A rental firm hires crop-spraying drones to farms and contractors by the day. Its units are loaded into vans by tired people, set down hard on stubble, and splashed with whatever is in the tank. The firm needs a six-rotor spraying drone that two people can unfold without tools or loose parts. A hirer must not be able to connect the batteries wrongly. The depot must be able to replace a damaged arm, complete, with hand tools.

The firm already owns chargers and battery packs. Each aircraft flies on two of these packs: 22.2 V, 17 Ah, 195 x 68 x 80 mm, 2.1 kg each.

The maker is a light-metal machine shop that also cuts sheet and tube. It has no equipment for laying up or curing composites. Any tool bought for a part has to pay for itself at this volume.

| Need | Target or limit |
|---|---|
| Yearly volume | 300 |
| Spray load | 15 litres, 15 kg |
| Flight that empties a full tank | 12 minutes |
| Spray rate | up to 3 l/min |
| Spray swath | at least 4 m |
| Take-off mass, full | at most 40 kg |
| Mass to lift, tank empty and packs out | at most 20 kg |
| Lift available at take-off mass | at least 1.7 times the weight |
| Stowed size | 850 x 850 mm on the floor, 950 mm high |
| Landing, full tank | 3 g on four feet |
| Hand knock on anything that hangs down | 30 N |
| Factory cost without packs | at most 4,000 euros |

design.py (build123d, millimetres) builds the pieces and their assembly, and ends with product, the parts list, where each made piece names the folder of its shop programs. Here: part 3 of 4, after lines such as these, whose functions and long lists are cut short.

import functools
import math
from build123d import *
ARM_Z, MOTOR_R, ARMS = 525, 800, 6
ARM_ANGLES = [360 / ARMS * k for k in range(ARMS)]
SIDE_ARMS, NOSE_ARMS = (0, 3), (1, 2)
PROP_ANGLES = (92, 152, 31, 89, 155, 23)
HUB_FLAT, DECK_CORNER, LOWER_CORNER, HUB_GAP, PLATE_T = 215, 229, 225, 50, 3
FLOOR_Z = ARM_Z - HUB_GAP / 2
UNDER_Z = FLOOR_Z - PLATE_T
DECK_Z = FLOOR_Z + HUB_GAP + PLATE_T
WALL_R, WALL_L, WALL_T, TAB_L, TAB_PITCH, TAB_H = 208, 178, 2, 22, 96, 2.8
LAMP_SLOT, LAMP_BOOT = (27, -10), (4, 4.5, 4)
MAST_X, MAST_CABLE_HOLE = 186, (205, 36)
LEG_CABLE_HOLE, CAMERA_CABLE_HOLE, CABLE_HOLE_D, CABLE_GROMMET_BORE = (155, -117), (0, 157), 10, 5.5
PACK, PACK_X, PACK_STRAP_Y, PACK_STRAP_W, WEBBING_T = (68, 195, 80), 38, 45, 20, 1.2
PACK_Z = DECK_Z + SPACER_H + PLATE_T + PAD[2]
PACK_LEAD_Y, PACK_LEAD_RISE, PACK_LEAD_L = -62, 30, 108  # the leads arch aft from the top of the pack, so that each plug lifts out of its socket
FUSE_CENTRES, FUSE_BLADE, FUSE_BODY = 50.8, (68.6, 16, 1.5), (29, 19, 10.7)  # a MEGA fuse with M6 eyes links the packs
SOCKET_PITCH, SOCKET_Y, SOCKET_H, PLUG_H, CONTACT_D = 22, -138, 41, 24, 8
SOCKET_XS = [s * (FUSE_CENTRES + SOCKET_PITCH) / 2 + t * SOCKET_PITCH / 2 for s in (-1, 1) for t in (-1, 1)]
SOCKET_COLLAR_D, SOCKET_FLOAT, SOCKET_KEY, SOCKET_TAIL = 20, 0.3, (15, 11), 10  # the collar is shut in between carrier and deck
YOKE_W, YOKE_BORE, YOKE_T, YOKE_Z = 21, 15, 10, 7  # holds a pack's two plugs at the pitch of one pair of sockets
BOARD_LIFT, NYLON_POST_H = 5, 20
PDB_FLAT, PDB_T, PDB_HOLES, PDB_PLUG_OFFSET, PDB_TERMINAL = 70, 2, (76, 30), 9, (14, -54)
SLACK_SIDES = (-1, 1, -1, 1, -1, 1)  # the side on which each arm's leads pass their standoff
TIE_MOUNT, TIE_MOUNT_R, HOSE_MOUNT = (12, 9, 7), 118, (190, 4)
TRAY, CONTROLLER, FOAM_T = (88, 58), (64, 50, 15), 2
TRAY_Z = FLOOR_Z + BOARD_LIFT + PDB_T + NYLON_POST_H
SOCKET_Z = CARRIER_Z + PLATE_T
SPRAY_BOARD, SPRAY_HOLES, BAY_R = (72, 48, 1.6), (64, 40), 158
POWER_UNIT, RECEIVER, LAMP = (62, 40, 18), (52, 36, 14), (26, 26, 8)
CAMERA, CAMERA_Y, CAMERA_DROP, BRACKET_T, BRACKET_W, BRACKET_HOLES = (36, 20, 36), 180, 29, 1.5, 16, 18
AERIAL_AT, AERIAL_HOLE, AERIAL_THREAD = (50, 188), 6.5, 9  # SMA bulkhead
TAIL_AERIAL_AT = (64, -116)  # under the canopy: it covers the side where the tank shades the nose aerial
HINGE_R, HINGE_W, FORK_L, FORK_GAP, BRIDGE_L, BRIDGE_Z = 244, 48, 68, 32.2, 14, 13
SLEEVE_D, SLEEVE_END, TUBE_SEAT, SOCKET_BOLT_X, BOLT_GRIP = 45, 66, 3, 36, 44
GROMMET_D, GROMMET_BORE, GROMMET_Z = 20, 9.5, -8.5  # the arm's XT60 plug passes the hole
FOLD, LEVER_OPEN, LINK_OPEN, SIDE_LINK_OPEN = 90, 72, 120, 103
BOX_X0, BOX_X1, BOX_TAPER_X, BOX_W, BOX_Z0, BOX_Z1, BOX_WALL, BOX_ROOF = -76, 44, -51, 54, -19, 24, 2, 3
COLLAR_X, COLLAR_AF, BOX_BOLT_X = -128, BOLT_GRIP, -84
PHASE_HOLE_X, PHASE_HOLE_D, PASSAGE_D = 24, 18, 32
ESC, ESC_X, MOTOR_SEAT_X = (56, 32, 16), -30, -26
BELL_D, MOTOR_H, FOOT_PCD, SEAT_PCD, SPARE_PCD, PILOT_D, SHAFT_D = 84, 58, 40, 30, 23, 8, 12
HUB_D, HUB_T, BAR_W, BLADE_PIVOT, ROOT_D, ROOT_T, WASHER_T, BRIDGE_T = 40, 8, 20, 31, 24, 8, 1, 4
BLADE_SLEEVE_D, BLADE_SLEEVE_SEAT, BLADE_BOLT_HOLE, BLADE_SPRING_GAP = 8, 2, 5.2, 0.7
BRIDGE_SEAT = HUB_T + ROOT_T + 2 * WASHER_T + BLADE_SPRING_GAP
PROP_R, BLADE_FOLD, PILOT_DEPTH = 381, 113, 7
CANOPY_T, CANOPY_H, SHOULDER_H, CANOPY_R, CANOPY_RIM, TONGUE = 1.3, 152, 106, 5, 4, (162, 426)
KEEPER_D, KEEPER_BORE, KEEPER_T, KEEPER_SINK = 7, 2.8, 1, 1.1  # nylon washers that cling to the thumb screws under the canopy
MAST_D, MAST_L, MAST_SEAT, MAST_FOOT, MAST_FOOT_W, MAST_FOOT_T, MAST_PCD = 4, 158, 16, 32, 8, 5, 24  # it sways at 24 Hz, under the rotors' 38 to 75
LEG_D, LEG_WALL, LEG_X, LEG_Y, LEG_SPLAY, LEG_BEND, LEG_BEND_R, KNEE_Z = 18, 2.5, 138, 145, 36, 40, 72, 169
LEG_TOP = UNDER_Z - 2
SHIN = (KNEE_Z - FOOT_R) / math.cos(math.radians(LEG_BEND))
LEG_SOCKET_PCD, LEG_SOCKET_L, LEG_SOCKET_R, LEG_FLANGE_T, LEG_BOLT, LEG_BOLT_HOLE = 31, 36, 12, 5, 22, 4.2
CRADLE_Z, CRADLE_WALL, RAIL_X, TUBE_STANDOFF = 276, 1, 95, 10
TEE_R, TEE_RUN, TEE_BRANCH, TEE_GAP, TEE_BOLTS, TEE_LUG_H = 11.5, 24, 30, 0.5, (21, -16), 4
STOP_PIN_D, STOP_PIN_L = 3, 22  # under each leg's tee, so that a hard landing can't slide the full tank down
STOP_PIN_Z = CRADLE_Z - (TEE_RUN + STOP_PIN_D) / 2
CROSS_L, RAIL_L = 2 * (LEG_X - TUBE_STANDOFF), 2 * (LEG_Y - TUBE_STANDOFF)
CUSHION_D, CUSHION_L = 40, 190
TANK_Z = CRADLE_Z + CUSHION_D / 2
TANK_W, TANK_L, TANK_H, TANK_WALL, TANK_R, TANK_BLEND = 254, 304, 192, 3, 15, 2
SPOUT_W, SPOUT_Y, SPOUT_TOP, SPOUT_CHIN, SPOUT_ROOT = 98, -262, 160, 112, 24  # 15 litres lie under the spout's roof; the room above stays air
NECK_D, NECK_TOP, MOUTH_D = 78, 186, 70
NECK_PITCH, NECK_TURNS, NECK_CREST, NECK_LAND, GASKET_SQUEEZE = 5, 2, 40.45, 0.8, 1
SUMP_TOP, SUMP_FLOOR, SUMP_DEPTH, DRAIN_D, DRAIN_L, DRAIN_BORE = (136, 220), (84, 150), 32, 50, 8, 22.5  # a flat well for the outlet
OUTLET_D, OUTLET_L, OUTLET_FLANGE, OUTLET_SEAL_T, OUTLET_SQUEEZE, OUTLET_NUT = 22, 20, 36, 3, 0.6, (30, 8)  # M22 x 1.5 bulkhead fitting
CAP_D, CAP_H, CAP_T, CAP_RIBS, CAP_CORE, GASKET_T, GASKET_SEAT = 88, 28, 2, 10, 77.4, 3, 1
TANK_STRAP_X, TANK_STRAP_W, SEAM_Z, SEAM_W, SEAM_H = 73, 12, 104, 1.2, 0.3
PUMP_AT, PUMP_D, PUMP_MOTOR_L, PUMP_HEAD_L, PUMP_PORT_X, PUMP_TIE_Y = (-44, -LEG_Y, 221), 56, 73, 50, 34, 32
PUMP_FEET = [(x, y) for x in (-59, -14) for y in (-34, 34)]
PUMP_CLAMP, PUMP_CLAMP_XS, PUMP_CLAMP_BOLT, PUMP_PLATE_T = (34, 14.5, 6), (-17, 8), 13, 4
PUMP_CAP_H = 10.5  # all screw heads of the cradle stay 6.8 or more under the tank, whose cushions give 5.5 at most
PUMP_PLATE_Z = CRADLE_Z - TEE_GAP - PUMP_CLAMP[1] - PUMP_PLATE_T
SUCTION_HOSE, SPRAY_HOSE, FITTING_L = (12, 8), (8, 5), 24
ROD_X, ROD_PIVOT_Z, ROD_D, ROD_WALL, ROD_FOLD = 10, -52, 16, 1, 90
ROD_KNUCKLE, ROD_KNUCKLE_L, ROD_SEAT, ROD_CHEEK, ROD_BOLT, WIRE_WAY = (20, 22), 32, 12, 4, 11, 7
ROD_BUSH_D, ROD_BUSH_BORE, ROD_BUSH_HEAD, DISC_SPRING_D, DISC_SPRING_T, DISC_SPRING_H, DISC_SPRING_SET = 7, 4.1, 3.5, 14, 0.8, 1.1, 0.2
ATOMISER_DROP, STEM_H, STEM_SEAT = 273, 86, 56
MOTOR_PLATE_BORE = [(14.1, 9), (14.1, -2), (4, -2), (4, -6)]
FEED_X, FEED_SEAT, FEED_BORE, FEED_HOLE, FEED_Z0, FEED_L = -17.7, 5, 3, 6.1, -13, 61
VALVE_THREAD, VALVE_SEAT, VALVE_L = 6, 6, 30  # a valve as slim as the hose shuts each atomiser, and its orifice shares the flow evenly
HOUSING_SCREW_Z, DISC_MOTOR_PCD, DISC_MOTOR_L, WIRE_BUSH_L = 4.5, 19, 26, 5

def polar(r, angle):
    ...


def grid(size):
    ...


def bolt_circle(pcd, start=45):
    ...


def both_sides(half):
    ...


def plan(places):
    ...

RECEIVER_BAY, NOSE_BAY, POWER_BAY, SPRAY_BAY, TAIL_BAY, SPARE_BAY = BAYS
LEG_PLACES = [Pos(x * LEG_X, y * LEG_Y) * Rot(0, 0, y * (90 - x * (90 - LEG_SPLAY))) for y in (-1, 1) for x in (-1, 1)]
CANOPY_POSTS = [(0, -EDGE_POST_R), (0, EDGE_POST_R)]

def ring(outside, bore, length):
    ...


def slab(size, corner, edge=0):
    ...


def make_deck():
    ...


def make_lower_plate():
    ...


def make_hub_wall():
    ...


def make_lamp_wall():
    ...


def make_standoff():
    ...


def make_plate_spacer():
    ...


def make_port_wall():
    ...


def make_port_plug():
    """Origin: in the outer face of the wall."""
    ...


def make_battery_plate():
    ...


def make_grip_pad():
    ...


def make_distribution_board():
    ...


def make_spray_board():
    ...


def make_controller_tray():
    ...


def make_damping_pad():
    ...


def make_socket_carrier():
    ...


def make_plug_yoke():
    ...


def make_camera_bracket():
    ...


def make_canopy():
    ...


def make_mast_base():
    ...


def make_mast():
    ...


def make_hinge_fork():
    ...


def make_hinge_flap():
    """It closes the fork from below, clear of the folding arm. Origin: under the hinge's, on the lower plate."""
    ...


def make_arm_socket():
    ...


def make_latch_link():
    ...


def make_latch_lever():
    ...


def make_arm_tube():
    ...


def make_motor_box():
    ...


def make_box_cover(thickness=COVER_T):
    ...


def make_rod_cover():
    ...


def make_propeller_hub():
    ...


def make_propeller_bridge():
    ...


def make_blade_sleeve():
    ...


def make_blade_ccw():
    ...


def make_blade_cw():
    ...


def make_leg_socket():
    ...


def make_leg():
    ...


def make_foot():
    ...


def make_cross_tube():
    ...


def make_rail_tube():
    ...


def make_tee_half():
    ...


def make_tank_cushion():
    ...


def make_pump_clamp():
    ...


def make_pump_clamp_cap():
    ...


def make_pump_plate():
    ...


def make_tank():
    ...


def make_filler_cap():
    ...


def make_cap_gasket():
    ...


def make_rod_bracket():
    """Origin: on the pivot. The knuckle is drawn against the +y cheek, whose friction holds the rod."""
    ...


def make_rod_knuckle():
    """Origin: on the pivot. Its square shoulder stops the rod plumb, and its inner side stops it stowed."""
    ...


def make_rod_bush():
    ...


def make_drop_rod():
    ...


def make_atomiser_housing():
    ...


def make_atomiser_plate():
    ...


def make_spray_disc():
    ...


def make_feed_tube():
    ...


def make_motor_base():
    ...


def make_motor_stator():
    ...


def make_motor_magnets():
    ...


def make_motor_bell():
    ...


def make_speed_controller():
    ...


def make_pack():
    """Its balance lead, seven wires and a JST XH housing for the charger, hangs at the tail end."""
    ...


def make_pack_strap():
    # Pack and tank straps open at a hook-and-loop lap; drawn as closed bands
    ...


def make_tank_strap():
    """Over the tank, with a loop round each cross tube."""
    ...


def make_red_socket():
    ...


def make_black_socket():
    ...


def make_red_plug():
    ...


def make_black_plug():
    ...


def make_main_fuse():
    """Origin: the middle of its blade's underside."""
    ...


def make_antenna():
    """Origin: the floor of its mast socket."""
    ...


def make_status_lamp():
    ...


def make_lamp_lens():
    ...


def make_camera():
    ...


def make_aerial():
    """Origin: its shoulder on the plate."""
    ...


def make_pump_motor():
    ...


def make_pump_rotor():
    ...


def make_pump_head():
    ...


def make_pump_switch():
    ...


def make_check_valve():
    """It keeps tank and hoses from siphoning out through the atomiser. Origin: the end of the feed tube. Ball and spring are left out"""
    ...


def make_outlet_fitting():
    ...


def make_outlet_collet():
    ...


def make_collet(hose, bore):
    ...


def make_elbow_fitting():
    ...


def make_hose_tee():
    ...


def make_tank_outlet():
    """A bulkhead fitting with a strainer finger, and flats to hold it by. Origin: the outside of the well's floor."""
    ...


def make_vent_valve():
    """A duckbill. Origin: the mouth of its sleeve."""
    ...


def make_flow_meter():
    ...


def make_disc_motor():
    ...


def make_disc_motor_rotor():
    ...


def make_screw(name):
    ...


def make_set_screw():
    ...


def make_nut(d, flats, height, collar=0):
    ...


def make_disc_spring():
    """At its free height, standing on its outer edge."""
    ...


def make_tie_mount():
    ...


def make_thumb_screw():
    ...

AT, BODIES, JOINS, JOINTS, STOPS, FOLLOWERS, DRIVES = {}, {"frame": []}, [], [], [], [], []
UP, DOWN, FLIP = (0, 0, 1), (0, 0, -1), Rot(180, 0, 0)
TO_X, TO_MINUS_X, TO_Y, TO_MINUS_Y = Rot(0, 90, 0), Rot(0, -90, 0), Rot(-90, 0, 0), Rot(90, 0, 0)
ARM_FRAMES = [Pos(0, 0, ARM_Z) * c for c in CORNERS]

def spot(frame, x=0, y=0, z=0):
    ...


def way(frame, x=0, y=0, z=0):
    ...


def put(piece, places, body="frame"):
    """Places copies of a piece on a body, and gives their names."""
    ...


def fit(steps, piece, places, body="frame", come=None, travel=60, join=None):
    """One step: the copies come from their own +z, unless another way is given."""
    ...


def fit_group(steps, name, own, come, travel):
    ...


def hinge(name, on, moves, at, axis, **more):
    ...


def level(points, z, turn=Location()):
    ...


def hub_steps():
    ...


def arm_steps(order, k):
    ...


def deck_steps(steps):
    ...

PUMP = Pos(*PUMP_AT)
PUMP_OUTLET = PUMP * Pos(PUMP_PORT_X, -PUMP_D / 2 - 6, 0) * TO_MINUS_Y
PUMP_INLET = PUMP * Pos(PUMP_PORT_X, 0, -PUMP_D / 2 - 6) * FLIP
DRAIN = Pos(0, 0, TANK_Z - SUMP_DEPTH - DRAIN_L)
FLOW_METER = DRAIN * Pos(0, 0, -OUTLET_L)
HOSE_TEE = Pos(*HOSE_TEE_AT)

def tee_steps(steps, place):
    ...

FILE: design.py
def undercarriage_steps(order):
    steps = []
    cross = [Pos(-CROSS_L / 2, y, CRADLE_Z) * TO_X for y in (-LEG_Y, LEG_Y)]
    tubes = fit(steps, "Cross tube", cross[0])
    rails = fit(steps, "Rail tube", [Pos(x, -RAIL_L / 2, CRADLE_Z) * TO_Y for x in (-RAIL_X, RAIL_X)])
    fit(steps, "Tank cushion", [Pos(x, -CUSHION_L / 2, CRADLE_Z) * TO_Y for x in (-RAIL_X, RAIL_X)], travel=240, join=(rails, "press"))
    tubes += fit(steps, "Cross tube", cross[1], come=(0, 1, 0))
    for x, y in grid((2 * RAIL_X, 2 * LEG_Y)):
        tee_steps(steps, Pos(x, y, CRADLE_Z) * Rot(0, 0, math.copysign(90, -y)) * FLIP)  # round heads toward the tank, bolt ends away from it
    for k, place in enumerate(LEG_PLACES):
        x, y = plan([place])[0]
        leg = fit(steps, "Leg", Pos(0, 0, LEG_TOP) * place, come=(math.copysign(1, x), 0, 0))
        fit(steps, "Stop pin", Pos(0, 0, STOP_PIN_Z) * place * TO_Y * Pos(0, 0, -STOP_PIN_L / 2), travel=25, join=(leg, "press"))
        tee_steps(steps, Plane((x, y, CRADLE_Z), x_dir=(-x, 0, 0), z_dir=(0, -y, 0)).location)
        sole = Pos(0, 0, KNEE_Z) * place * Rot(0, -LEG_BEND, 0) * Pos(0, 0, -SHIN)
        fit(steps, "Foot", sole, come=way(sole, z=-1), travel=30, join=(leg, "press"))
    clamps = [Pos(PUMP_AT[0] + x, -LEG_Y, CRADLE_Z) for x in PUMP_CLAMP_XS]
    fit(steps, "Pump clamp cap", clamps, travel=30)
    fit(steps, "Pump clamp", [c * FLIP for c in clamps], travel=30)
    fit(steps, "Pump plate", Pos(*PUMP_AT[:2], PUMP_PLATE_Z), come=DOWN)
    fit(steps, "Pump clamp screw, thread lock", [c * Pos(0, s * PUMP_CLAMP_BOLT, TEE_GAP + PUMP_CAP_H) for c in clamps for s in (-1, 1)])
    tee = put("Hose tee", HOSE_TEE) + put("Tee collet", [HOSE_TEE * turn * Pos(0, 0, z) for turn, z in ((TO_MINUS_Y, 20), (TO_X, 18), (TO_MINUS_X, 18))])
    steps.append({"put": tee, "from": UP, "travel": 40})
    fit(steps, "Hose tee screw, thread lock", HOSE_TEE * Pos(-10, -10, 8))
    pump = put("Pump motor", PUMP) + put("Pump rotor", PUMP, "pump rotor") + put("Pump head", PUMP) + put("Pump switch", PUMP)
    steps.append({"put": pump, "from": DOWN, "travel": 40})
    fit(steps, "Pump screw, thread lock", [Pos(PUMP_AT[0] + x, PUMP_AT[1] + y, PUMP_PLATE_Z - 12) * FLIP for x, y in PUMP_FEET])
    steps.append({"put": put("Outlet fitting", PUMP_OUTLET) + put("Outlet collet", PUMP_OUTLET * Pos(0, 0, FITTING_L)), "from": [0, -1, 0], "travel": 20})
    steps.append({"put": put("Inlet elbow", PUMP_INLET) + put("Inlet collet", PUMP_INLET * Pos(0, -22, 13) * TO_MINUS_Y), "from": DOWN, "travel": 20})
    hinge("pump", "frame", "pump rotor", PUMP_AT, (1, 0, 0))
    DRIVES.append({"joint": "pump", "by": pump[:2], "rated": 0.1, "peak": 0.3, "speed": 3000 * 6})
    fit(steps, "Tank", Pos(0, 0, TANK_Z), travel=260)
    straps = put("Tank strap", level([(-TANK_STRAP_X, 0), (TANK_STRAP_X, 0)], TANK_Z))
    steps.append({"put": straps, "in_place": "wound"})
    JOINS.extend([strap, other, "tie"] for strap in straps for other in [*tubes, "Tank-1"])
    # The outlet goes in through the filler, and is drawn into its hole on a wire
    outlet, lift = put("Strainer", DRAIN) + put("Strainer seal", DRAIN * Pos(0, 0, TANK_WALL - OUTLET_SQUEEZE)), SUMP_DEPTH + DRAIN_L + SPOUT_CHIN + 10
    steps.append({"put": outlet, "path": [[0, 0, lift], [0, SPOUT_Y, 0], [0, 0, 120]]})
    fit(steps, "Strainer nut", DRAIN * FLIP)
    fit(steps, "Flow meter", FLOW_METER, come=DOWN)
    fit_group(order, "undercarriage", steps, DOWN, 120)
    for place in LEG_PLACES:
        head, nut = (Pos(0, 0, UNDER_Z - LEG_BOLT) * place * turn * Pos(0, 0, LEG_SOCKET_R) for turn in (TO_X, TO_MINUS_X))
        fit(order, "Leg screw", head, travel=35)
        aside = [0, math.copysign(120, nut.position.Y), 0]
        order.append({"put": put("Lock nut M4", nut), "path": [[14 * v for v in way(nut, z=1)], aside]})
    fit(order, "Cable grommet", level(both_sides([LEG_CABLE_HOLE]), UNDER_Z), join=(["Lower plate-1"], "press"))
    own, crown = [], Pos(0, SPOUT_Y, TANK_Z + NECK_TOP + GASKET_T - GASKET_SQUEEZE)
    cap = fit(own, "Filler cap", crown, "cap")
    fit(own, "Cap gasket", crown * FLIP, "cap", join=(cap, "press"))
    fit(own, "Vent valve", crown, "cap", DOWN, join=(cap, "press"))
    fit_group(order, "filler cap", own, UP, 30)
    order[-1] |= {"lead": NECK_PITCH, "at": spot(crown)}
    JOINTS.append({"name": "filler cap", "type": "screw", "on": "frame", "moves": "cap", "at": spot(crown), "axis": UP,
                   "pitch": NECK_PITCH, "range": [0, 1500], "comes_out": True})


def propeller_steps(steps, k):
    n, rotor = k + 1, f"rotor {k + 1}"
    seat = Pos(*polar(MOTOR_R, ARM_ANGLES[k]), ARM_Z + BOX_Z1 + MOTOR_H) * Rot(0, 0, PROP_ANGLES[k])
    roots = [seat * Rot(0, 0, a) * Pos(BLADE_PIVOT, 0, HUB_T + WASHER_T + ROOT_T / 2) for a in (0, 180)]
    own, pivots = [], [seat * Pos(s * BLADE_PIVOT, 0) for s in (1, -1)]
    fit(own, "Propeller hub", seat, rotor)
    fit(own, "Blade sleeve", [p * Pos(0, 0, HUB_T - BLADE_SLEEVE_SEAT) for p in pivots], rotor)
    fit(own, "Blade washer", [p * Pos(0, 0, HUB_T) for p in pivots], rotor)
    blades = [fit(own, "Blade CCW" if k % 2 else "Blade CW", r, f"blade {n}{letter}") for r, letter in zip(roots, "ab")]
    washers = fit(own, "Blade washer", [r * Pos(0, 0, ROOT_T / 2) for r in roots], rotor)
    fit(own, "Blade wave washer", [r * Pos(0, 0, ROOT_T / 2 + WASHER_T) for r in roots], rotor)
    fit(own, "Propeller bridge", seat * Pos(0, 0, BRIDGE_SEAT), rotor)
    fit(own, "Button screw M4, thread lock", seat * Pos(0, 0, BRIDGE_SEAT + BRIDGE_T), rotor)
    fit(own, "Blade bolt", [p * FLIP for p in pivots], rotor)
    fit(own, "Blade lock nut", [p * Pos(0, 0, BRIDGE_SEAT + BRIDGE_T) for p in pivots], rotor)
    fit_group(steps, f"propeller {n}", own, UP, 60)
    fit(steps, "Hub screw, thread lock", [seat * p for p in level(bolt_circle(SEAT_PCD), HUB_T)], rotor)
    for root, letter, blade, washer in zip(roots, "ab", blades, washers):
        hinge(f"blade fold {n}{letter}", rotor, f"blade {n}{letter}", spot(root), UP if k % 2 else DOWN, range=[-BLADE_FOLD, BLADE_FOLD], holds_by=[washer, *blade])


def battery_steps(steps):
    packs = fit(steps, "Battery pack", level([(-PACK_X, 0), (PACK_X, 0)], PACK_Z), travel=100)
    straps = put("Pack strap", level(grid((2 * PACK_X, 2 * PACK_STRAP_Y)), PACK_Z))
    steps.append({"put": straps, "in_place": "threaded"})
    JOINS.extend([strap, other, "tie"] for k, strap in enumerate(straps) for other in (packs[k // 2], "Battery plate-1"))
    for colour, xs in (("Red", SOCKET_XS[::2]), ("Black", SOCKET_XS[1::2])):
        fit(steps, f"{colour} power plug", level([(x, SOCKET_Y) for x in xs], SOCKET_Z + SOCKET_H),
            join=([f"{colour} power socket-{n}" for n in (1, 2)], "press"))
    yokes = fit(steps, "Plug yoke", level([(s * (FUSE_CENTRES + SOCKET_PITCH) / 2, SOCKET_Y) for s in (-1, 1)], SOCKET_Z + SOCKET_H + YOKE_Z))
    JOINS.extend([yoke, f"{colour} power plug-{n}", "glue"] for n, yoke in enumerate(yokes, 1) for colour in ("Red", "Black"))
    keepers = fit(steps, "Screw keeper", level(CANOPY_POSTS, DECK_Z - KEEPER_SINK))  # the screws pick them up when first driven
    steps.append({"put": put("Canopy", Pos(0, 0, DECK_Z)), "path": [[0, 0, 110], [0, -400, 0]]})
    fit(steps, "Thumb screw", level(CANOPY_POSTS, DECK_Z + CANOPY_T), join=(keepers, "press"))


def assembly_order():
    order = hub_steps()
    for k in range(ARMS):
        arm_steps(order, k)
    undercarriage_steps(order)
    deck_steps(order)
    for k in range(ARMS):
        propeller_steps(order, k)
    battery_steps(order)
    return order


PORT_Z = TRAY_Z + PLATE_T + FOAM_T + 7
ARM_AMPS, ARM_BURST_AMPS, PHASE_AMPS = 25, 47, 31  # at the rotors' rated torque; the burst is full thrust, for seconds
PUMP_AMPS, DISC_AMPS, AUX_AMPS = 3.8, 2.9, 3.1
BUS_AMPS, SPRAY_AMPS = ARMS * ARM_AMPS + AUX_AMPS, PUMP_AMPS + 2 * DISC_AMPS
WORLD, RIGHT, LEFT, FORE, AFT = Location(), (1, 0, 0), (-1, 0, 0), (0, 1, 0), (0, -1, 0)


def end(on, by, frame, at, out, **more):
    return {"on": on, "by": by, "at": spot(frame, *at), "out": way(frame, *out), **more}


def tie(on, frame, at, along):
    return {"tie": on, "at": spot(frame, *at), "along": way(frame, *along)}


def tape(on, at, along):
    return {"by": "tape", "on": on, "at": spot(WORLD, *at), "along": way(WORLD, *along)}


def port(pins, out, offset):
    """A socket in a side of the flight controller."""
    x, y, _ = out
    at = (x * CONTROLLER[0] / 2 + abs(y) * offset, y * CONTROLLER[1] / 2 + abs(x) * offset, PORT_Z)
    return end("Flight controller-1", f"JST GH {pins}", WORLD, at, out, row=[abs(y), abs(x), 0], keyed="numbered sleeves")


def on_board(board, ref, **more):
    return {"board": f"{board} board-1", "ref": ref, **more}


def pair(size, amps, plus, pins, ends="ab"):
    return [[plus, f"{ends[0]}.{pins[0]}", f"{ends[1]}.{pins[2]}", f"{size} silicone red", amps],
            ["GND", f"{ends[0]}.{pins[1]}", f"{ends[1]}.{pins[3]}", f"{size} silicone black", amps]]


def heavy_wire(net, colour):
    return [[net, "a.1", "b.1", f"35 mm2 silicone {colour}", BUS_AMPS]]


def signal_cable(nets, amps):
    """Supply on the first pin and ground on the last, as on the JST GH ports of DroneCAN and Pixhawk DS-009."""
    signals = [(net, colour, 0.01) for net, colour in zip(nets, ("white", "yellow", "green"))]
    cores = [[net, str(pin), str(pin), colour, load]
             for pin, (net, colour, load) in enumerate([("+5V", "red", amps), *signals, ("GND", "black", amps)], 1)]
    return [{"kind": f"{len(cores)}x0.14 twisted flex cable", "d": 3, "from": "a", "to": "b", "cores": cores}]


def hose(d, bore):
    return [{"kind": f"clear PU hose {d}x{bore}", "d": d, "from": "a", "to": "b", "finish": "clear"}]


def lead(name, after, a, b, run, holds=None, **contents):
    return {"name": name, "after": after, "ends": {"a": a, "b": b}, "holds": holds or {}, "runs": [["a", *run, "b"]], **contents}


def disc_plug(k, out, **more):
    """One half of the plug pair that lies over the speed controller in a side box."""
    box = ARM_FRAMES[k] * Pos(MOTOR_R, 0)
    return {"by": "JST SM 3", "body": f"arm {k + 1}", "at": spot(box, ESC_X - 8, -4, 5), "out": way(box, *out), "row": way(box, y=1), **more}


def disc_wires(k, ends):
    side = "L" if k else "R"
    return pair("AWG22", DISC_AMPS, f"VM_{side}", (1, 2, 1, 2), ends) + [[f"DISC_{side}", *(f"{name}.3" for name in ends), "AWG26 silicone blue", 0.01]]


def atomiser_harness(k):
    """The disc motor's own leads: threaded up the rod, and then given their housing."""
    n, box = k + 1, ARM_FRAMES[k] * Pos(MOTOR_R, 0)
    rod = box * Pos(ROD_X, 0, ROD_PIVOT_Z)
    motor = end(f"Disc motor-{SIDE_ARMS.index(k) + 1}", "lead", rod, (0, 0, DISC_MOTOR_L + MOTOR_PLATE_BORE[1][1] - ATOMISER_DROP), UP, pitch=1.9)
    down_rod = [spot(box, -5, -4, 5), spot(rod, z=34), spot(rod), spot(rod, z=-10), spot(rod, 0, 4.2, -ROD_SEAT - ROD_BOLT),
                spot(rod, 4.2, 0, STEM_SEAT + 2 * ROD_BOLT - ATOMISER_DROP)]
    return {"name": f"Atomiser {n}", "after": f"Grommet-{n}", "ends": {"a": disc_plug(k, RIGHT, mates=f"Arm {n}.disc", fitted_in_place=True), "b": motor},
            "runs": [{"via": ["a", 348, *down_rod, "b"], "cover": "braid"}], "wires": disc_wires(k, "ab")}


def arm_harness(k):
    """Threaded with its plugs on, before the split grommet goes in; plugged into the hub once the arm is pinned."""
    n, frame, side = k + 1, ARM_FRAMES[k], SLACK_SIDES[k]
    box, (x, y) = frame * Pos(MOTOR_R, 0), polar(1, ARM_ANGLES[k])
    pinned = {"after": f"Lock nut M5-{n}"}
    ends = {"pdb": on_board("Distribution", f"J{n + 2}", keyed="all six are alike", **pinned),
            "fc": port(2, RIGHT if x > 0 else LEFT, round(18 * y)) | pinned,
            "esc": end(f"Speed controller-{n}", "solder", box, (ESC_X - ESC[0] / 2, 0, BOX_Z0 + 10), LEFT, row=way(frame, y=1), pitch=4.8)}
    holds = {"mount": tie(f"Tie mount-{n}", frame, (TIE_MOUNT_R, side * PDB_PLUG_OFFSET, -13), RIGHT) | pinned,
             "root": {"by": f"Grommet-{n}", "at": spot(frame, HINGE_R + TUBE_SEAT / 2, 0, GROMMET_Z), "along": way(frame, x=1), "after": f"Grommet-{n}"}}
    slack = [spot(frame, 148, side * 24, -5), spot(frame, 178, side * 4), spot(frame, 205)]
    runs = [["pdb", 27, "mount"], {"via": ["fc", 108, "mount"], "cover": "twisted"}, {"via": ["mount", 148, *slack, "root"], "cover": "braid"}]
    wires = pair("AWG12", ARM_AMPS, "VBAT", (2, 1, 2, 3), ("pdb", "esc"))
    wires += [[f"M{n}", "fc.1", "esc.1", "AWG26 silicone white", 0.01], ["GND", "fc.2", "esc.4", "AWG26 silicone black", 0.01]]
    in_tube = [spot(frame, r, 0, -11) for r in (HINGE_R + SOCKET_BOLT_X, 500, MOTOR_R + COLLAR_X)]
    if k in SIDE_ARMS:
        across_hub = [[-120, -75, 540], [-80, -45, 536], [-78, -18, 524]] if k else [[-115, -92, 540], [0, -84, 538], [68, -50, 536], [78, -18, 524]]
        ends["spray"] = on_board("Spray", "J4" if k else "J3", keyed="both are alike", **pinned)
        ends["disc"] = disc_plug(k, LEFT, mates=f"Atomiser {n}.a")
        holds["branch"] = {"at": spot(box, -110, 0, -9), "along": way(frame, x=1)}
        runs += [{"via": ["root", 460, *in_tube[:2], "branch"], "cover": "ties"}, ["branch", 54, "esc"],
                 ["branch", 70, spot(box, BOX_BOLT_X, -6, 6), "disc"], ["spray", 180 if k else 330, *across_hub, "mount"]]
        wires += disc_wires(k, ("spray", "disc"))
    else:
        runs.append({"via": ["root", 511, *in_tube, "esc"], "cover": "ties"})
    return {"name": f"Arm {n}", "after": f"Motor screw, thread lock-{4 * n}", "ends": ends, "holds": holds, "runs": runs, "wires": wires}


def phase_harness(k):
    """Two phases are swapped on the motors that turn clockwise."""
    n, box = k + 1, ARM_FRAMES[k] * Pos(MOTOR_R, 0)
    sockets = box * Pos(ESC_X + ESC[0] / 2, 9.5, BOX_Z0 + 6.5) * TO_X
    pins = {str(pin): spot(sockets, *polar(3.4, 60 + 120 * pin)) for pin in (1, 2, 3)}
    pads = end(f"Speed controller-{n}", "bullet", sockets, (0, 0, 0), UP, pins=pins, amps=60, mm2=4, keyed="numbered sleeves")  # 4 mm gold bullets
    motor = end(f"Motor base-{n}", "lead", box, (PHASE_HOLE_X, 0, BOX_Z1), DOWN, row=way(box, y=1), pitch=4.9)
    loop = [88, spot(box, 30, -3, -13), spot(box, 19, -17, -8), spot(box, 13, -6, 3)]
    wires = [[f"{phase}{n}", f"a.{pin}", f"b.{pin if k % 2 else 4 - pin}", "AWG12 silicone black", PHASE_AMPS] for pin, phase in enumerate("UVW", 1)]
    return lead(f"Phases {n}", f"Motor screw, thread lock-{4 * n}", pads, motor, loop, wires=wires)

def battery_harnesses():
    sockets = [f"{colour} power socket-{n}" for n in (1, 2) for colour in ("Red", "Black")]
    found = []
    for name, k, ref, net, colour, length in (("Main plus", 0, "J1", "VBAT", "red", 77), ("Main minus", 3, "J2", "GND", "black", 84)):
        tail = end(sockets[k], "ring M6", WORLD, (SOCKET_XS[k], SOCKET_Y, SOCKET_Z - SOCKET_TAIL), FORE, row=DOWN, amps=200, mm2=35)
        stud = on_board("Distribution", ref, by="ring M8", out=AFT, amps=350, mm2=35)  # its screw comes with the terminal
        found.append(lead(name, "Terminal screw, nylon patch-4", tail, stud | {"after": "@power sockets"}, [length], wires=heavy_wire(net, colour)))
    for k, (x, net) in enumerate(zip(SOCKET_XS, ("VBAT", "VMID", "VMID", "GND"))):
        pack = end(f"Battery pack-{k // 2 + 1}", "lead", Pos(x, PACK_LEAD_Y, PACK_Z + PACK[2]) * Rot(-PACK_LEAD_RISE, 0, 0), (0, 0, 0), AFT)
        plug = end(sockets[k].replace("socket", "plug"), "solder", WORLD, (x, SOCKET_Y, SOCKET_Z + SOCKET_H + PLUG_H), UP)
        found.append(lead(f"Pack lead {k + 1}", "Plug yoke-2", pack, plug, [PACK_LEAD_L], wires=heavy_wire(net, ("red", "black")[k % 2])))
    return found


def power_unit_harnesses():
    def tail(x, **more):
        return end("Power unit-1", "lead", POWER_BAY, (x, BAY_R - POWER_UNIT[1] / 2, FLOOR_Z + 10), AFT, row=way(POWER_BAY, x=1), **more)

    return [lead("Power unit feed", "Power unit-1", on_board("Distribution", "J9"), tail(0, pitch=2.6),
                 [56], wires=pair("AWG18", AUX_AMPS, "VAUX", (2, 1, 2, 1))),
            lead("12 V", "Power unit-1", tail(-22, pitch=3.2), on_board("Spray", "J1"),
                 [140, [-112, 25, 532], [-128, -20, 542]], wires=pair("AWG16", SPRAY_AMPS, "+12V", (1, 2, 2, 1))),
            lead("5 V", "Power unit-1", tail(22), port(4, FORE, -10),
                 [135, [-70, 70, 522], [-25, 60, 534]], cables=signal_cable(["CAN_H", "CAN_L"], 1))]


def avionics_harnesses():
    def receiver(by, x):
        return end("Receiver-1", by, RECEIVER_BAY, (x, BAY_R - RECEIVER[1] / 2, FLOOR_Z + 8), AFT, row=way(RECEIVER_BAY, x=1))

    pigtail = end("Receiver-1", "lead", RECEIVER_BAY, (-RECEIVER[0] / 2, BAY_R, FLOOR_Z + 8), LEFT)
    coax = [{"kind": "coax", "d": 1.4, "from": "a", "to": "b"}]
    camera = end("Camera-1", "lead", WORLD, (0, CAMERA_Y - CAMERA[1] / 2, UNDER_Z - CAMERA_DROP + 8), AFT)
    lamp = end("Status lamp-1", "lead", WORLD, (LAMP[0] / 2 + LAMP_BOOT[2], -WALL_R - WALL_T / 2 - LAMP_BOOT[1], ARM_Z + LAMP_BOOT[0]), RIGHT)
    found = [lead("Radio", "Receiver-1", receiver("JST GH 4", 0), port(4, FORE, 10),
                  [145, [70, 62, 524], [25, 60, 534]], cables=signal_cable(["SBUS", "TELEMETRY"], 0.4)),
             lead("Aerial", "Aerial nut-1", pigtail, end("Aerial-1", "lead", WORLD, (*AERIAL_AT, UNDER_Z + AERIAL_THREAD), UP),
                  [148, [95, 125, 536], [60, 150, 541]], cables=coax),
             lead("Tail aerial", "Receiver-1", receiver("lead", 20), end("Aerial-2", "lead", WORLD, (*TAIL_AERIAL_AT, DECK_Z - AERIAL_THREAD), DOWN),
                  [125, [85, 35, 535], "tray", 150, [45, -70, 540]], {"tray": tape("Controller tray-1", (42, -10, TRAY_Z + PLATE_T + 0.9), AFT)}, cables=coax),
             lead("Camera", "Camera-1", camera, receiver("JST GH 3", -18), [105, [*CAMERA_CABLE_HOLE, UNDER_Z - 3], [*CAMERA_CABLE_HOLE, FLOOR_Z + 3], [22, 140, 508], "floor", 88],
                  {"floor": tape("Lower plate-1", (48, 118, FLOOR_Z + 1.7), (1, -2, 0))}, cables=signal_cable(["VIDEO"], 0.15)),
             lead("Lamp", "Status lamp-1", lamp, port(5, AFT, 0),
                  [130, [32, -222, 520], [LAMP_SLOT[0], -WALL_R, ARM_Z + LAMP_SLOT[1]], [4, -165, 534], "carrier", 115],
                  {"carrier": tape("Socket carrier-1", (0, SOCKET_Y, SOCKET_Z + 1.7), FORE)}, cables=signal_cable(["LAMP", "USB_DM", "USB_DP"], 0.1))]
    top, (hole_x, hole_y) = DECK_Z + MAST_SEAT + MAST_L, MAST_CABLE_HOLE
    for n, s in ((1, 1), (2, -1)):
        holds = {"high": tie(f"Mast-{n}", WORLD, (s * (MAST_X + 4.3), 0, top - 32), DOWN),
                 "low": tie(f"Mast-{n}", WORLD, (s * (MAST_X - 3), 3, DECK_Z + 58), DOWN)}
        run = [34, "high", 88, "low", 288, [s * 176, 16, 588], [s * hole_x, hole_y, DECK_Z - 2], [s * 170, 48, 536], [s * 50, 50, 542]]
        puck = end(f"Satellite antenna-{n}", "lead", WORLD, (s * (MAST_X + 10), 0, top), DOWN)
        found.append(lead(f"Antenna {n}", "Satellite antenna-2", puck, port(4, FORE, s * 23), run, holds, cables=signal_cable(["CAN_H", "CAN_L"], 0.08)))
    return found


def spray_harnesses():
    def leg_ties(leg, s):
        return {name: tie(leg, WORLD, (s * (LEG_X + 11.3), 4 - LEG_Y, z), UP) for name, z in (("low", 315), ("high", 425))}

    hole_x, hole_y = LEG_CABLE_HOLE
    commands = [[net, f"a.{pin}", f"b.{pin}", f"AWG26 silicone {colour}", 0.01]
                for pin, (net, colour) in enumerate((("PUMP_SET", "white"), ("DISC_SET", "yellow"), ("GND", "black")), 1)]
    # The commands leave the flight controller by a six-way plug with three ways used, so that it can't be swapped with the flow meter's
    return [lead("Spray control", "Flight controller-1", port(6, AFT, -20), on_board("Spray", "J5"),
                 [135, [-50, -62, 541], [-95, -85, 540]], wires=commands),
            lead("Pump", "Leg screw-4", end("Pump motor-1", "lead", PUMP, (-PUMP_MOTOR_L, 8, 8), LEFT), on_board("Spray", "J2", fitted_in_place=True),
                 [120, [-140, -122, 240], [-156, -124, 275], "low", 112, "high", 145, [-hole_x, hole_y, UNDER_Z], [-hole_x, hole_y, 525]],
                 leg_ties("Leg-1", -1), wires=[[net, f"a.{pin}", f"b.{pin}", "AWG18 silicone black", PUMP_AMPS] for pin, net in ((1, "VM_P"), (2, "PUMP"))]),
            lead("Flow meter", "Leg screw-4", end("Flow meter-1", "lead", FLOW_METER, (16, 0, -16), RIGHT), port(3, AFT, 20),
                 [255, [90, -60, 245], [152, -122, 268], "low", 112, "high", 280, [hole_x, hole_y, UNDER_Z], [140, -100, 535], [50, -62, 543]],
                 leg_ties("Leg-2", 1), cables=signal_cable(["FLOW"], 0.02))]


def hoses():
    # Each hose goes on 15 into its push-in fitting, or 10 over its barb; drawn to the mouth only
    found = [lead("Suction hose", "Flow meter-1", end("Flow meter-1", "fitting", FLOW_METER, (0, 0, -38), DOWN),
                  end("Inlet collet-1", "fitting", PUMP_INLET, (0, -25, 13), AFT), [165], cables=hose(*SUCTION_HOSE)),
             lead("Pressure hose", "Flow meter-1", end("Outlet collet-1", "fitting", PUMP_OUTLET, (0, 0, FITTING_L + 3), UP),
                  end("Tee collet-1", "fitting", HOSE_TEE, (0, -23, 0), AFT), [150], cables=hose(*SPRAY_HOSE))]
    rod_x, pivot_z = MOTOR_R + ROD_X, ARM_Z + ROD_PIVOT_Z
    for n, (k, s) in enumerate(zip(SIDE_ARMS, (1, -1)), 1):
        holds = {"leg": tie(f"Leg-{3 - n}", WORLD, (s * (LEG_X + 8), -LEG_Y - 10.6, 395), UP),
                 "hub": tie(f"Tie mount-{ARMS + n}", WORLD, (s * HOSE_MOUNT[0], HOSE_MOUNT[1], UNDER_Z - TIE_MOUNT[2] - 4.3), (s, 1, 0)),
                 "rod": tie(f"Drop rod-{n}", WORLD, (s * rod_x, 12.3, pivot_z - 50), DOWN)}
        for name, r in (("inner", 370), ("middle", 510), ("outer", 650)):
            holds[name] = tie(f"Arm tube-{k + 1}", WORLD, (s * r, 21, ARM_Z - 12.2), (s, 0, 0))
        run = [230 + 10 * s, [s * 95, -173, 272], [s * 142, -165, 315], "leg", 218, [s * 160, -135, 458], [s * 172, -70, 484], "hub",
               190, [s * 270, 36, 490], "inner", 141, "middle", 141, "outer", 228, [s * 785, 34, pivot_z + 22], "rod", 151]
        tee = end(f"Tee collet-{n + 1}", "fitting", HOSE_TEE, (s * 21, 0, 0), (s, 0, 0))
        feed = end(f"Check valve-{n}", "fitting", WORLD, (s * (rod_x + FEED_X), 0, pivot_z - ATOMISER_DROP + FEED_Z0 + FEED_L + VALVE_L), UP)
        found.append(lead(f"Atomiser hose {n}", "Leg screw-4", tee, feed, run, holds, cables=hose(*SPRAY_HOSE)))
    return found


def harnesses():
    arms = [harness(k) for k in range(ARMS) for harness in (arm_harness, phase_harness)] + [atomiser_harness(k) for k in SIDE_ARMS]
    return arms + battery_harnesses() + power_unit_harnesses() + avionics_harnesses() + spray_harnesses() + hoses()


# ================================================================ The product
ALUMINIUM, STAINLESS, LAMINATE, GLASS_LAMINATE, G_QUARTER = "aluminium 6061-T6", "stainless steel 303", "phenolic laminate", "G10 laminate", (13.16, 1.337)
CARBON, BLACK, GREY, RED, BLUE = "#232326 plastic", "#19191b anodised", "#565468 anodised", "#c8202f anodised", "#1f5fd0 plastic"
MOTOR = "sensorless brushless outrunner motor 7624, 120 KV, 44.4 V 2500 W"
DIAPHRAGM_PUMP = "diaphragm pump with suppressed motor and pressure switch, 12 V 45 W, 3.5 l/min"
OUTLET_FITTING = "push-in fitting G1/4 to 8 mm"
STRAINER = "bulkhead tank outlet M22 x 1.5 to G1/4, with strainer and FKM seal"
BATTERY = "lithium polymer battery 6S 22.2 V 17 Ah 25 C, with balance lead"
DISC_MOTOR = "sealed brushless motor 2826 with built-in driver and speed input, 12 V 35 W, 10000 rpm"


def made(folder, material, finish, **more):
    return {"folder": folder, "material": material, "finish": finish, **more}


def unit(name, grams, finish, **more):
    return {"bought": name, "grams": grams, "finish": finish, **more}


def thread(male, d, pitch, start, end):
    return {"male": male, "d": d, "pitch": pitch, "from": start, "to": end}


def show():
    each = lambda joint, value: {joint.format(n + 1): value for n in range(ARMS)}
    parked = {f"propeller {k + 1}": 3960 + (ARM_ANGLES[k] + 90 - angle) * (1 if k % 2 else -1) % 360 for k, angle in enumerate(PROP_ANGLES)}
    blades = {f"blade fold {k + 1}{letter}": angle * (1 if k % 2 else -1) for k in range(ARMS) for letter, angle in (("a", 90), ("b", -90))}
    return [{"move": each("propeller {}", 720), "seconds": 1.2},
            {"move": each("propeller {}", 3600) | {"pump": 2160, "left atomiser": 5760, "right atomiser": 5760}, "seconds": 2.6, "steady": True},
            {"move": parked, "seconds": 0.8},
            {"move": blades | {"left rod fold": ROD_FOLD, "right rod fold": ROD_FOLD}, "seconds": 0.8},
            {"move": each("latch link {}", 90), "seconds": 0.6},
            {"move": each("arm fold {}", FOLD), "seconds": 1.2}]


def copies(piece, shape):
    return [place * shape for place in AT[piece]]


if __name__ == "__main__":
    order = assembly_order()
    socket_thread = [thread(False, 6, 1, (0, 0, -SOCKET_TAIL), (0, 0, 1))]
    assembly = Compound(children=[
        *copies("Lower plate", make_lower_plate()),  # Lower plate
        *copies("Deck", make_deck()),  # Deck
        *copies("Hub wall", make_hub_wall()),  # Hub wall
        *copies("Lamp wall", make_lamp_wall()),  # Lamp wall
        *copies("Port wall", make_port_wall()),  # Port wall
        *copies("Port plug", make_port_plug()),  # Port plug
        *copies("Battery plate", make_battery_plate()),  # Battery plate
        *copies("Controller tray", make_controller_tray()),  # Controller tray
        *copies("Socket carrier", make_socket_carrier()),  # Socket carrier
        *copies("Plug yoke", make_plug_yoke()),  # Plug yoke
        *copies("Standoff", make_standoff()),  # Standoff
        *copies("Plate spacer", make_plate_spacer()),  # Plate spacer
        *copies("Grip pad", make_grip_pad()),  # Grip pad
        *copies("Damping pad", make_damping_pad()),  # Damping pad
        *copies("Camera bracket", make_camera_bracket()),  # Camera bracket
        *copies("Distribution board", make_distribution_board()),  # Distribution board
        *copies("Spray board", make_spray_board()),  # Spray board
        *copies("Canopy", make_canopy()),  # Canopy
        *copies("Mast base", make_mast_base()),  # Mast base
        *copies("Mast", make_mast()),  # Mast
        *copies("Hinge fork", make_hinge_fork()),  # Hinge fork
        *copies("Hinge flap", make_hinge_flap()),  # Hinge flap
        *copies("Arm socket", make_arm_socket()),  # Arm socket
        *copies("Latch link", make_latch_link()),  # Latch link
        *copies("Latch lever", make_latch_lever()),  # Latch lever
        *copies("Arm tube", make_arm_tube()),  # Arm tube
        *copies("Motor box", make_motor_box()),  # Motor box
        *copies("Red motor box", make_motor_box()),  # Red motor box
        *copies("Box cover", make_box_cover()),  # Box cover
        *copies("Red box cover", make_box_cover()),  # Red box cover
        *copies("Rod cover", make_rod_cover()),  # Rod cover
        *copies("Propeller hub", make_propeller_hub()),  # Propeller hub
        *copies("Propeller bridge", make_propeller_bridge()),  # Propeller bridge
        *copies("Blade sleeve", make_blade_sleeve()),  # Blade sleeve
        *copies("Blade CCW", make_blade_ccw()),  # Blade CCW
        *copies("Blade CW", make_blade_cw()),  # Blade CW
        *copies("Leg socket", make_leg_socket()),  # Leg socket
        *copies("Leg", make_leg()),  # Leg
        *copies("Foot", make_foot()),  # Foot
        *copies("Cross tube", make_cross_tube()),  # Cross tube
        *copies("Rail tube", make_rail_tube()),  # Rail tube
        *copies("Tee half", make_tee_half()),  # Tee half
        *copies("Tank cushion", make_tank_cushion()),  # Tank cushion
        *copies("Pump clamp", make_pump_clamp()),  # Pump clamp
        *copies("Pump clamp cap", make_pump_clamp_cap()),  # Pump clamp cap
        *copies("Pump plate", make_pump_plate()),  # Pump plate
        *copies("Tank", make_tank()),  # Tank
        *copies("Filler cap", make_filler_cap()),  # Filler cap
        *copies("Cap gasket", make_cap_gasket()),  # Cap gasket
        *copies("Rod bracket", make_rod_bracket()),  # Rod bracket
        *copies("Rod knuckle", make_rod_knuckle()),  # Rod knuckle
        *copies("Rod bush", make_rod_bush()),  # Rod bush
        *copies("Drop rod", make_drop_rod()),  # Drop rod
        *copies("Atomiser housing", make_atomiser_housing()),  # Atomiser housing
        *copies("Atomiser plate", make_atomiser_plate()),  # Atomiser plate
        *copies("Red spray disc", make_spray_disc()),  # Red spray disc
        *copies("Violet spray disc", make_spray_disc()),  # Violet spray disc
        *copies("Feed tube", make_feed_tube()),  # Feed tube
        *copies("Motor base", make_motor_base()),  # Motor base
        *copies("Motor stator", make_motor_stator()),  # Motor stator
        *copies("Motor bearing", ring(24, SHAFT_D, 6)),  # Motor bearing
        *copies("Motor magnets", make_motor_magnets()),  # Motor magnets
        *copies("Motor bell", make_motor_bell()),  # Motor bell
        *copies("Speed controller", make_speed_controller()),  # Speed controller
        *copies("Battery pack", make_pack()),  # Battery pack
        *copies("Pack strap", make_pack_strap()),  # Pack strap
        *copies("Tank strap", make_tank_strap()),  # Tank strap
        *copies("Red power socket", make_red_socket()),  # Red power socket
        *copies("Black power socket", make_black_socket()),  # Black power socket
        *copies("Red power plug", make_red_plug()),  # Red power plug
        *copies("Black power plug", make_black_plug()),  # Black power plug
        *copies("Main fuse", make_main_fuse()),  # Main fuse
        *copies("Flight controller", slab(CONTROLLER, 3, 1)),  # Flight controller
        *copies("Power unit", slab(POWER_UNIT, 3, 1)),  # Power unit
        *copies("Receiver", slab(RECEIVER, 3, 1)),  # Receiver
        *copies("Aerial", make_aerial()),  # Aerial
        *copies("Aerial nut", make_nut(6.35, 8, 2)),  # Aerial nut
        *copies("Satellite antenna", make_antenna()),  # Satellite antenna
        *copies("Status lamp", make_status_lamp()),  # Status lamp
        *copies("Lamp lens", make_lamp_lens()),  # Lamp lens
        *copies("Camera", make_camera()),  # Camera
        *copies("Pump motor", make_pump_motor()),  # Pump motor
        *copies("Pump rotor", make_pump_rotor()),  # Pump rotor
        *copies("Pump head", make_pump_head()),  # Pump head
        *copies("Pump switch", make_pump_switch()),  # Pump switch
        *copies("Outlet fitting", make_outlet_fitting()),  # Outlet fitting
        *copies("Outlet collet", make_outlet_collet()),  # Outlet collet
        *copies("Check valve", make_check_valve()),  # Check valve
        *copies("Inlet elbow", make_elbow_fitting()),  # Inlet elbow
        *copies("Inlet collet", make_collet(*SUCTION_HOSE)),  # Inlet collet
        *copies("Hose tee", make_hose_tee()),  # Hose tee
        *copies("Tee collet", make_collet(*SPRAY_HOSE)),  # Tee collet
        *copies("Strainer", make_tank_outlet()),  # Strainer
        *copies("Strainer seal", ring(OUTLET_FLANGE, OUTLET_D, OUTLET_SEAL_T)),  # Strainer seal
        *copies("Strainer nut", make_nut(OUTLET_D, *OUTLET_NUT)),  # Strainer nut
        *copies("Vent valve", make_vent_valve()),  # Vent valve
        *copies("Flow meter", make_flow_meter()),  # Flow meter
        *copies("Disc motor", make_disc_motor()),  # Disc motor
        *copies("Disc motor rotor", make_disc_motor_rotor()),  # Disc motor rotor
        *copies("Grommet", ring(GROMMET_D, GROMMET_BORE, TUBE_SEAT)),  # Grommet
        *copies("Cable grommet", ring(CABLE_HOLE_D + 0.3, CABLE_GROMMET_BORE, PLATE_T)),  # Cable grommet
        *copies("Wire bush", ring(WIRE_WAY + 0.2, 5.2, WIRE_BUSH_L)),  # Wire bush
        *copies("Phase bush", ring(PHASE_HOLE_D + 0.4, PHASE_HOLE_D - 2, BOX_ROOF)),  # Phase bush
        *copies("Stop pin", ring(STOP_PIN_D + 0.05, 1.85, STOP_PIN_L)),  # Stop pin
        *copies("Tie mount", make_tie_mount()),  # Tie mount
        *copies("Nylon spacer", ring(7, 3.2, BOARD_LIFT)),  # Nylon spacer
        *copies("Nylon post", make_nut(3, 6, NYLON_POST_H)),  # Nylon post
        *copies("Blade washer", ring(BAR_W, BLADE_SLEEVE_D + 0.2, WASHER_T)),  # Blade washer
        *copies("Pivot washer", ring(DISC_SPRING_D, ROD_BUSH_D + 0.2, 1.6)),  # Pivot washer
        *copies("Disc spring", make_disc_spring()),  # Disc spring
        *copies("Thumb screw", make_thumb_screw()),  # Thumb screw
        *copies("Screw keeper", ring(KEEPER_D, KEEPER_BORE, KEEPER_T)),  # Screw keeper
        *copies("Frame screw, thread lock", make_screw("ISO7380 M3x10")),  # Frame screw, thread lock
        *copies("Deck screw, nylon patch", make_screw("ISO10642 M3x10")),  # Deck screw, nylon patch
        *copies("Battery plate screw, thread lock", make_screw("ISO10642 M3x16")),  # Battery plate screw, thread lock
        *copies("Button screw M3", make_screw("ISO7380 M3x16")),  # Button screw M3
        *copies("Cover screw, thread lock", make_screw("ISO7380 M3x8")),  # Cover screw, thread lock
        *copies("Box screw, thread lock", make_screw("ISO4762 M3x8")),  # Box screw, thread lock
        *copies("Clamp screw, thread lock", make_screw("ISO4762 M3x12")),  # Clamp screw, thread lock
        *copies("Rod bolt", make_screw("ISO7380 M3x25")),  # Rod bolt
        *copies("Tee bolt", make_screw("ISO7380 M3x30")),  # Tee bolt
        *copies("Pump clamp screw, thread lock", make_screw("ISO7380 M3x30")),  # Pump clamp screw, thread lock
        *copies("Hose tee screw, thread lock", make_screw("ISO7380 M3x20")),  # Hose tee screw, thread lock
        *copies("Cross bolt", make_screw("ISO4762 M4x50")),  # Cross bolt
        *copies("Latch bolt", make_screw("ISO4762 M4x30")),  # Latch bolt
        *copies("Motor screw, thread lock", make_screw("ISO4762 M4x10")),  # Motor screw, thread lock
        *copies("Hub screw, thread lock", make_screw("ISO4762 M4x16")),  # Hub screw, thread lock
        *copies("Pump screw, thread lock", make_screw("ISO4762 M4x16")),  # Pump screw, thread lock
        *copies("Button screw M4, thread lock", make_screw("ISO7380 M4x10")),  # Button screw M4, thread lock
        *copies("Leg screw", make_screw("ISO7380 M4x30")),  # Leg screw
        *copies("Rod pivot screw, thread lock", make_screw("ISO7380 M4x16")),  # Rod pivot screw, thread lock
        *copies("Draw screw, nylon patch", make_set_screw()),  # Draw screw, nylon patch
        *copies("Pivot bolt", make_screw("ISO4762 M5x55")),  # Pivot bolt
        *copies("Blade bolt", make_screw("ISO7380 M5x30")),  # Blade bolt
        *copies("Terminal screw, nylon patch", make_screw("ISO7380 M6x10")),  # Terminal screw, nylon patch
        *copies("Lock nut M3", make_nut(3, 5.5, 2.4, 4)),  # Lock nut M3
        *copies("Lock nut M4", make_nut(4, 7, 3.2, 5)),  # Lock nut M4
        *copies("Lock nut M5", make_nut(5, 8, 4.7, 6.2)),  # Lock nut M5
        *copies("Blade lock nut", make_nut(5, 8, 4.7, 6.2)),  # Blade lock nut
        *copies("Blade wave washer", ring(16, 8.4, 0.5)),  # Blade wave washer
        *copies("Wave washer", ring(9, 4.3, 0.5)),  # Wave washer
    ])

    product = {
        "name": "Agricultural spraying hexacopter drone, 15 litres",
        "yearly": 300,
        "pieces": {
            "Lower plate": made("lower_plate", GLASS_LAMINATE, CARBON),
            "Deck": made("deck", LAMINATE, CARBON),
            "Hub wall": made("hub_wall", LAMINATE, CARBON),
            "Lamp wall": made("lamp_wall", LAMINATE, CARBON),
            "Port wall": made("port_wall", LAMINATE, CARBON),
            "Battery plate": made("battery_plate", LAMINATE, CARBON),
            "Controller tray": made("controller_tray", LAMINATE, CARBON),
            "Socket carrier": made("socket_carrier", LAMINATE, CARBON),
            "Plug yoke": made("plug_yoke", LAMINATE, CARBON),
            "Standoff": made("standoff", ALUMINIUM, BLACK),
            "Plate spacer": made("plate_spacer", ALUMINIUM, RED),
            "Grip pad": made("grip_pad", "rubber EPDM", "black rubber"),
            "Damping pad": made("damping_pad", "foam", "dark grey foam"),
            "Camera bracket": made("camera_bracket", "aluminium 5052-H32", BLACK),
            "Distribution board": made("distribution_board", "FR4", "green"),
            "Spray board": made("spray_board", "FR4", "green"),
            "Canopy": made("canopy", "ASA", "#222226 plastic"),
            "Mast base": made("mast_base", ALUMINIUM, BLACK),
            "Mast": made("mast", "aluminium 7075-T6", "#77746f anodised"),
            "Hinge fork": made("hinge_fork", ALUMINIUM, GREY),
            "Hinge flap": made("hinge_flap", "rubber EPDM", "black rubber"),
            "Arm socket": made("arm_socket", ALUMINIUM, GREY),
            "Latch link": made("latch_link", ALUMINIUM, GREY),
            "Latch lever": made("latch_lever", ALUMINIUM, GREY),
            "Arm tube": made("arm_tube", "aluminium 7075-T6", "#2b2b33 anodised"),
            "Motor box": made("motor_box", ALUMINIUM, GREY),
            "Red motor box": made("motor_box", ALUMINIUM, RED),
            "Box cover": made("box_cover", "aluminium 5052-H32", GREY),
            "Red box cover": made("box_cover", "aluminium 5052-H32", RED),
            "Rod cover": made("rod_cover", ALUMINIUM, GREY),
            "Propeller hub": made("propeller_hub", ALUMINIUM, BLACK),
            "Propeller bridge": made("propeller_bridge", ALUMINIUM, BLACK),
            "Blade sleeve": made("blade_sleeve", STAINLESS, "stainless steel"),
            "Blade CCW": made("blade_ccw", "PA6-GF30", "#3d3f47 plastic"),
            "Blade CW": made("blade_cw", "PA6-GF30", "#3d3f47 plastic"),
            "Leg socket": made("leg_socket", ALUMINIUM, BLACK),
            "Leg": made("leg", ALUMINIUM, BLACK),
            "Foot": made("foot", "rubber EPDM", "black rubber"),
            "Cross tube": made("cross_tube", ALUMINIUM, BLACK),
            "Rail tube": made("rail_tube", ALUMINIUM, BLACK),
            "Tee half": made("tee_half", "PA6-GF30", "black plastic"),
            "Tank cushion": made("tank_cushion", "foam", "black foam"),
            "Pump clamp": made("pump_clamp", ALUMINIUM, BLACK),
            "Pump clamp cap": made("pump_clamp_cap", ALUMINIUM, BLACK),
            "Pump plate": made("pump_plate", ALUMINIUM, BLACK),
            "Tank": made("tank", "HDPE", "#f5e600 plastic"),
            "Filler cap": made("filler_cap", "PP", "white plastic"),
            "Cap gasket": made("cap_gasket", "foam", "black foam"),
            "Rod bracket": made("rod_bracket", ALUMINIUM, BLACK),
            "Rod knuckle": made("rod_knuckle", ALUMINIUM, BLACK),
            "Rod bush": made("rod_bush", STAINLESS, "blackened steel"),
            "Drop rod": made("drop_rod", ALUMINIUM, BLACK),
            "Atomiser housing": made("atomiser_housing", "acetal (POM)", "black plastic"),
            "Atomiser plate": made("atomiser_plate", ALUMINIUM, BLACK),
            "Red spray disc": made("spray_disc", ALUMINIUM, RED),
            "Violet spray disc": made("spray_disc", ALUMINIUM, "#8a2f94 anodised"),
            "Feed tube": made("feed_tube", "stainless steel 316", "blackened steel"),
            "Motor base": unit(MOTOR, 85, BLACK,
                               threads=[thread(False, 4, 0.7, (x, y, 0), (x, y, 8)) for x, y in bolt_circle(FOOT_PCD)]),
            "Motor stator": unit(MOTOR, 280, "copper"),
            "Motor bearing": unit(MOTOR, 10, "steel"),
            "Motor magnets": unit(MOTOR, 90, "nickel"),
            "Motor bell": unit(MOTOR, 160, BLACK,
                               threads=[thread(False, 4, 0.7, (x, y, MOTOR_H), (x, y, MOTOR_H - 9)) for x, y in bolt_circle(SEAT_PCD)]),
            "Speed controller": unit("potted sensorless speed controller 12S 80 A, with opto-isolated signal input", 70, BLACK),
            "Battery pack": unit(BATTERY, 2100, "#4a4d52 plastic"),
            "Pack strap": unit("hook-and-loop strap 20 x 400", 6, "black fabric", material="fabric", flexible=True),
            "Tank strap": unit("webbing strap 12 x 900 with hook-and-loop ends", 10, "black fabric", material="fabric", flexible=True),
            "Red power socket": unit("shrouded 8 mm anti-spark socket, male, red, 200 A", 24, "#e0242c plastic", threads=socket_thread),
            "Black power socket": unit("shrouded 8 mm socket, female, black, 200 A", 24, "black plastic", threads=socket_thread),
            "Red power plug": unit("shrouded 8 mm anti-spark plug, female, red, 200 A", 15, "#e0242c plastic"),
            "Black power plug": unit("shrouded 8 mm plug, male, black, 200 A", 15, "black plastic"),
            "Main fuse": unit("slow bolt-down MEGA fuse 250 A 70 V, M6", 12, "black plastic"),
            "Flight controller": unit("spraying flight controller with inertial unit and barometer, 5 V 1.5 W", 65, "aluminium"),
            "Power unit": unit("power unit, 60 V in, 12 V 15 A and 5 V 3 A out, with voltage sensing", 85, BLACK),
            "Receiver": unit("2.4 GHz receiver with telemetry and video link, 5 V 1.2 W", 30, "black plastic"),
            "Aerial": unit("2.4 GHz whip aerial on an SMA bulkhead", 12, "black rubber",
                           material="ABS", threads=[thread(True, 6.35, 0.706, (0, 0, 9), (0, 0, 0))]),
            "Aerial nut": unit("SMA nut 1/4-36", 0.4, "brass",
                               threads=[thread(False, 6.35, 0.706, (0, 0, 0), (0, 0, 2))]),
            "Satellite antenna": unit("GNSS antenna with compass, 5 V 0.4 W", 35, "white plastic"),
            "Status lamp": unit("LED status module 5 V 0.5 W", 11, "black plastic"),
            "Lamp lens": unit("LED status module 5 V 0.5 W", 0.2, "white plastic"),
            "Camera": unit("forward camera 5 V 0.7 W", 35, BLACK,
                           threads=[thread(False, 3, 0.5, (s * CAMERA[0] / 2, 0, 0), (s * (CAMERA[0] / 2 - 8), 0, 0)) for s in (-1, 1)]),
            "Pump motor": unit(DIAPHRAGM_PUMP, 230, BLACK),
            "Pump rotor": unit(DIAPHRAGM_PUMP, 130, "copper"),
            "Pump head": unit(DIAPHRAGM_PUMP, 125, "#dcdcd4 plastic",
                              material="PA6", threads=[thread(False, *G_QUARTER, (PUMP_PORT_X, -34, 0), (PUMP_PORT_X, -24, 0)),
                                                       thread(False, *G_QUARTER, (PUMP_PORT_X, 0, -34), (PUMP_PORT_X, 0, -24))]),
            "Pump switch": unit(DIAPHRAGM_PUMP, 15, "black plastic"),
            "Outlet fitting": unit(OUTLET_FITTING, 12, "black plastic",
                                   threads=[thread(True, *G_QUARTER, (0, 0, 0), (0, 0, -8))]),
            "Outlet collet": unit(OUTLET_FITTING, 0.5, BLUE),
            "Check valve": unit("anti-drip check valve M6 to 5 mm barb, opens at 0.3 bar, 2 mm orifice", 3, "white plastic",
                                material="PP", threads=[thread(False, VALVE_THREAD, 1, (0, 0, -VALVE_SEAT), (0, 0, 0))]),
            "Inlet elbow": unit("push-in swivel elbow G1/4 to 12 mm", 14, "black plastic",
                                threads=[thread(True, *G_QUARTER, (0, 0, 0), (0, 0, -8))]),
            "Inlet collet": unit("push-in swivel elbow G1/4 to 12 mm", 1, BLUE),
            "Hose tee": unit("push-in tee 8 mm", 11, "black plastic"),
            "Tee collet": unit("push-in tee 8 mm", 0.5, BLUE),
            "Strainer": unit(STRAINER, 12, "black plastic",
                             material="PP-GF30", threads=[thread(True, OUTLET_D, 1.5, (0, 0, -12), (0, 0, TANK_WALL)),
                                                          thread(False, *G_QUARTER, (0, 0, -OUTLET_L), (0, 0, 10 - OUTLET_L))]),
            "Strainer seal": unit(STRAINER, 3, "black rubber", material="rubber FKM"),
            "Strainer nut": unit("bulkhead nut M22 x 1.5", 4, "black plastic",
                                 material="PP-GF30", threads=[thread(False, OUTLET_D, 1.5, (0, 0, 0), (0, 0, OUTLET_NUT[1]))]),
            "Vent valve": unit("duckbill vent valve for a 4.6 spigot", 0.4, "black rubber", material="rubber FKM"),
            "Flow meter": unit("turbine flow meter 0.3 to 6 l/min, 5 V, G1/4 to 12 mm push-in", 28, "white plastic",
                               material="acetal (POM)", threads=[thread(True, *G_QUARTER, (0, 0, 0), (0, 0, 8))]),
            "Disc motor": unit(DISC_MOTOR, 40, "steel",
                               threads=[thread(False, 3, 0.5, (0, s * DISC_MOTOR_PCD / 2, 0), (0, s * DISC_MOTOR_PCD / 2, 5)) for s in (-1, 1)]),
            "Disc motor rotor": unit(DISC_MOTOR, 20, "stainless steel",
                                     threads=[thread(True, 4, 0.7, (0, 0, -36), (0, 0, -28))]),
            "Grommet": unit("split cable grommet 20 x 9.5", 1.5, "black rubber", material="rubber EPDM"),
            "Port plug": unit("oval blanking grommet 32 x 9", 1, "black rubber", material="rubber EPDM"),
            "Cable grommet": unit("split cable grommet 10 x 5.5", 0.3, "black rubber", material="rubber EPDM"),
            "Wire bush": unit("rubber cable bush 7 x 5.2", 0.1, "black rubber", material="rubber EPDM"),
            "Phase bush": unit("rubber cable bush 18 x 16", 0.2, "black rubber", material="rubber EPDM"),
            "Stop pin": unit("slotted spring pin 3 x 22, stainless", 0.8, "stainless steel"),
            "Tie mount": unit("self-adhesive cable tie mount 12 x 9", 0.6, "black plastic", material="ABS"),
            "Nylon spacer": unit("nylon spacer 7 x 3.2 x 5", 0.2, "white plastic", material="PA6"),
            "Nylon post": unit("nylon hexagon post M3 x 20", 0.6, "white plastic",
                               material="PA6", threads=[thread(False, 3, 0.5, (0, 0, 0), (0, 0, NYLON_POST_H))]),
            "Blade washer": unit("PTFE washer 20 x 8.2 x 1", 0.6, "#303030 plastic", material="PTFE"),
            "Pivot washer": unit("nylon washer 14 x 7.2 x 1.6", 0.2, "black plastic", material="PA6"),
            "Disc spring": unit("disc spring DIN 2093 A14, stainless", 0.7, "stainless steel", material="stainless spring steel 301", flexible=True),
            "Screw keeper": unit("nylon retaining washer for M3, 7 x 2.8 x 1", 0.1, "black plastic", material="PA6"),
            "Thumb screw": unit("knurled thumb screw M3 x 12 with nylon patch", 2.5, "stainless steel",
                                threads=[thread(True, 3, 0.5, (0, 0, 0), (0, 0, -12))]),
            "Frame screw, thread lock": {"bought": "ISO7380 M3x10", "finish": "stainless steel"},
            "Deck screw, nylon patch": {"bought": "ISO10642 M3x10", "finish": "stainless steel"},
            "Battery plate screw, thread lock": {"bought": "ISO10642 M3x16", "finish": "stainless steel"},
            "Button screw M3": {"bought": "ISO7380 M3x16", "finish": "stainless steel"},
            "Cover screw, thread lock": {"bought": "ISO7380 M3x8", "finish": "stainless steel"},
            "Box screw, thread lock": {"bought": "ISO4762 M3x8", "finish": "black zinc steel"},
            "Clamp screw, thread lock": {"bought": "ISO4762 M3x12", "finish": "stainless steel"},
            "Rod bolt": {"bought": "ISO7380 M3x25", "finish": "stainless steel"},
            "Tee bolt": {"bought": "ISO7380 M3x30", "finish": "stainless steel"},
            "Pump clamp screw, thread lock": {"bought": "ISO7380 M3x30", "finish": "stainless steel"},
            "Hose tee screw, thread lock": {"bought": "ISO7380 M3x20", "finish": "stainless steel"},
            "Cross bolt": {"bought": "ISO4762 M4x50", "finish": "stainless steel"},
            "Latch bolt": {"bought": "ISO4762 M4x30", "finish": "stainless steel"},
            "Motor screw, thread lock": {"bought": "ISO4762 M4x10", "finish": "stainless steel"},
            "Hub screw, thread lock": {"bought": "ISO4762 M4x16", "finish": "stainless steel"},
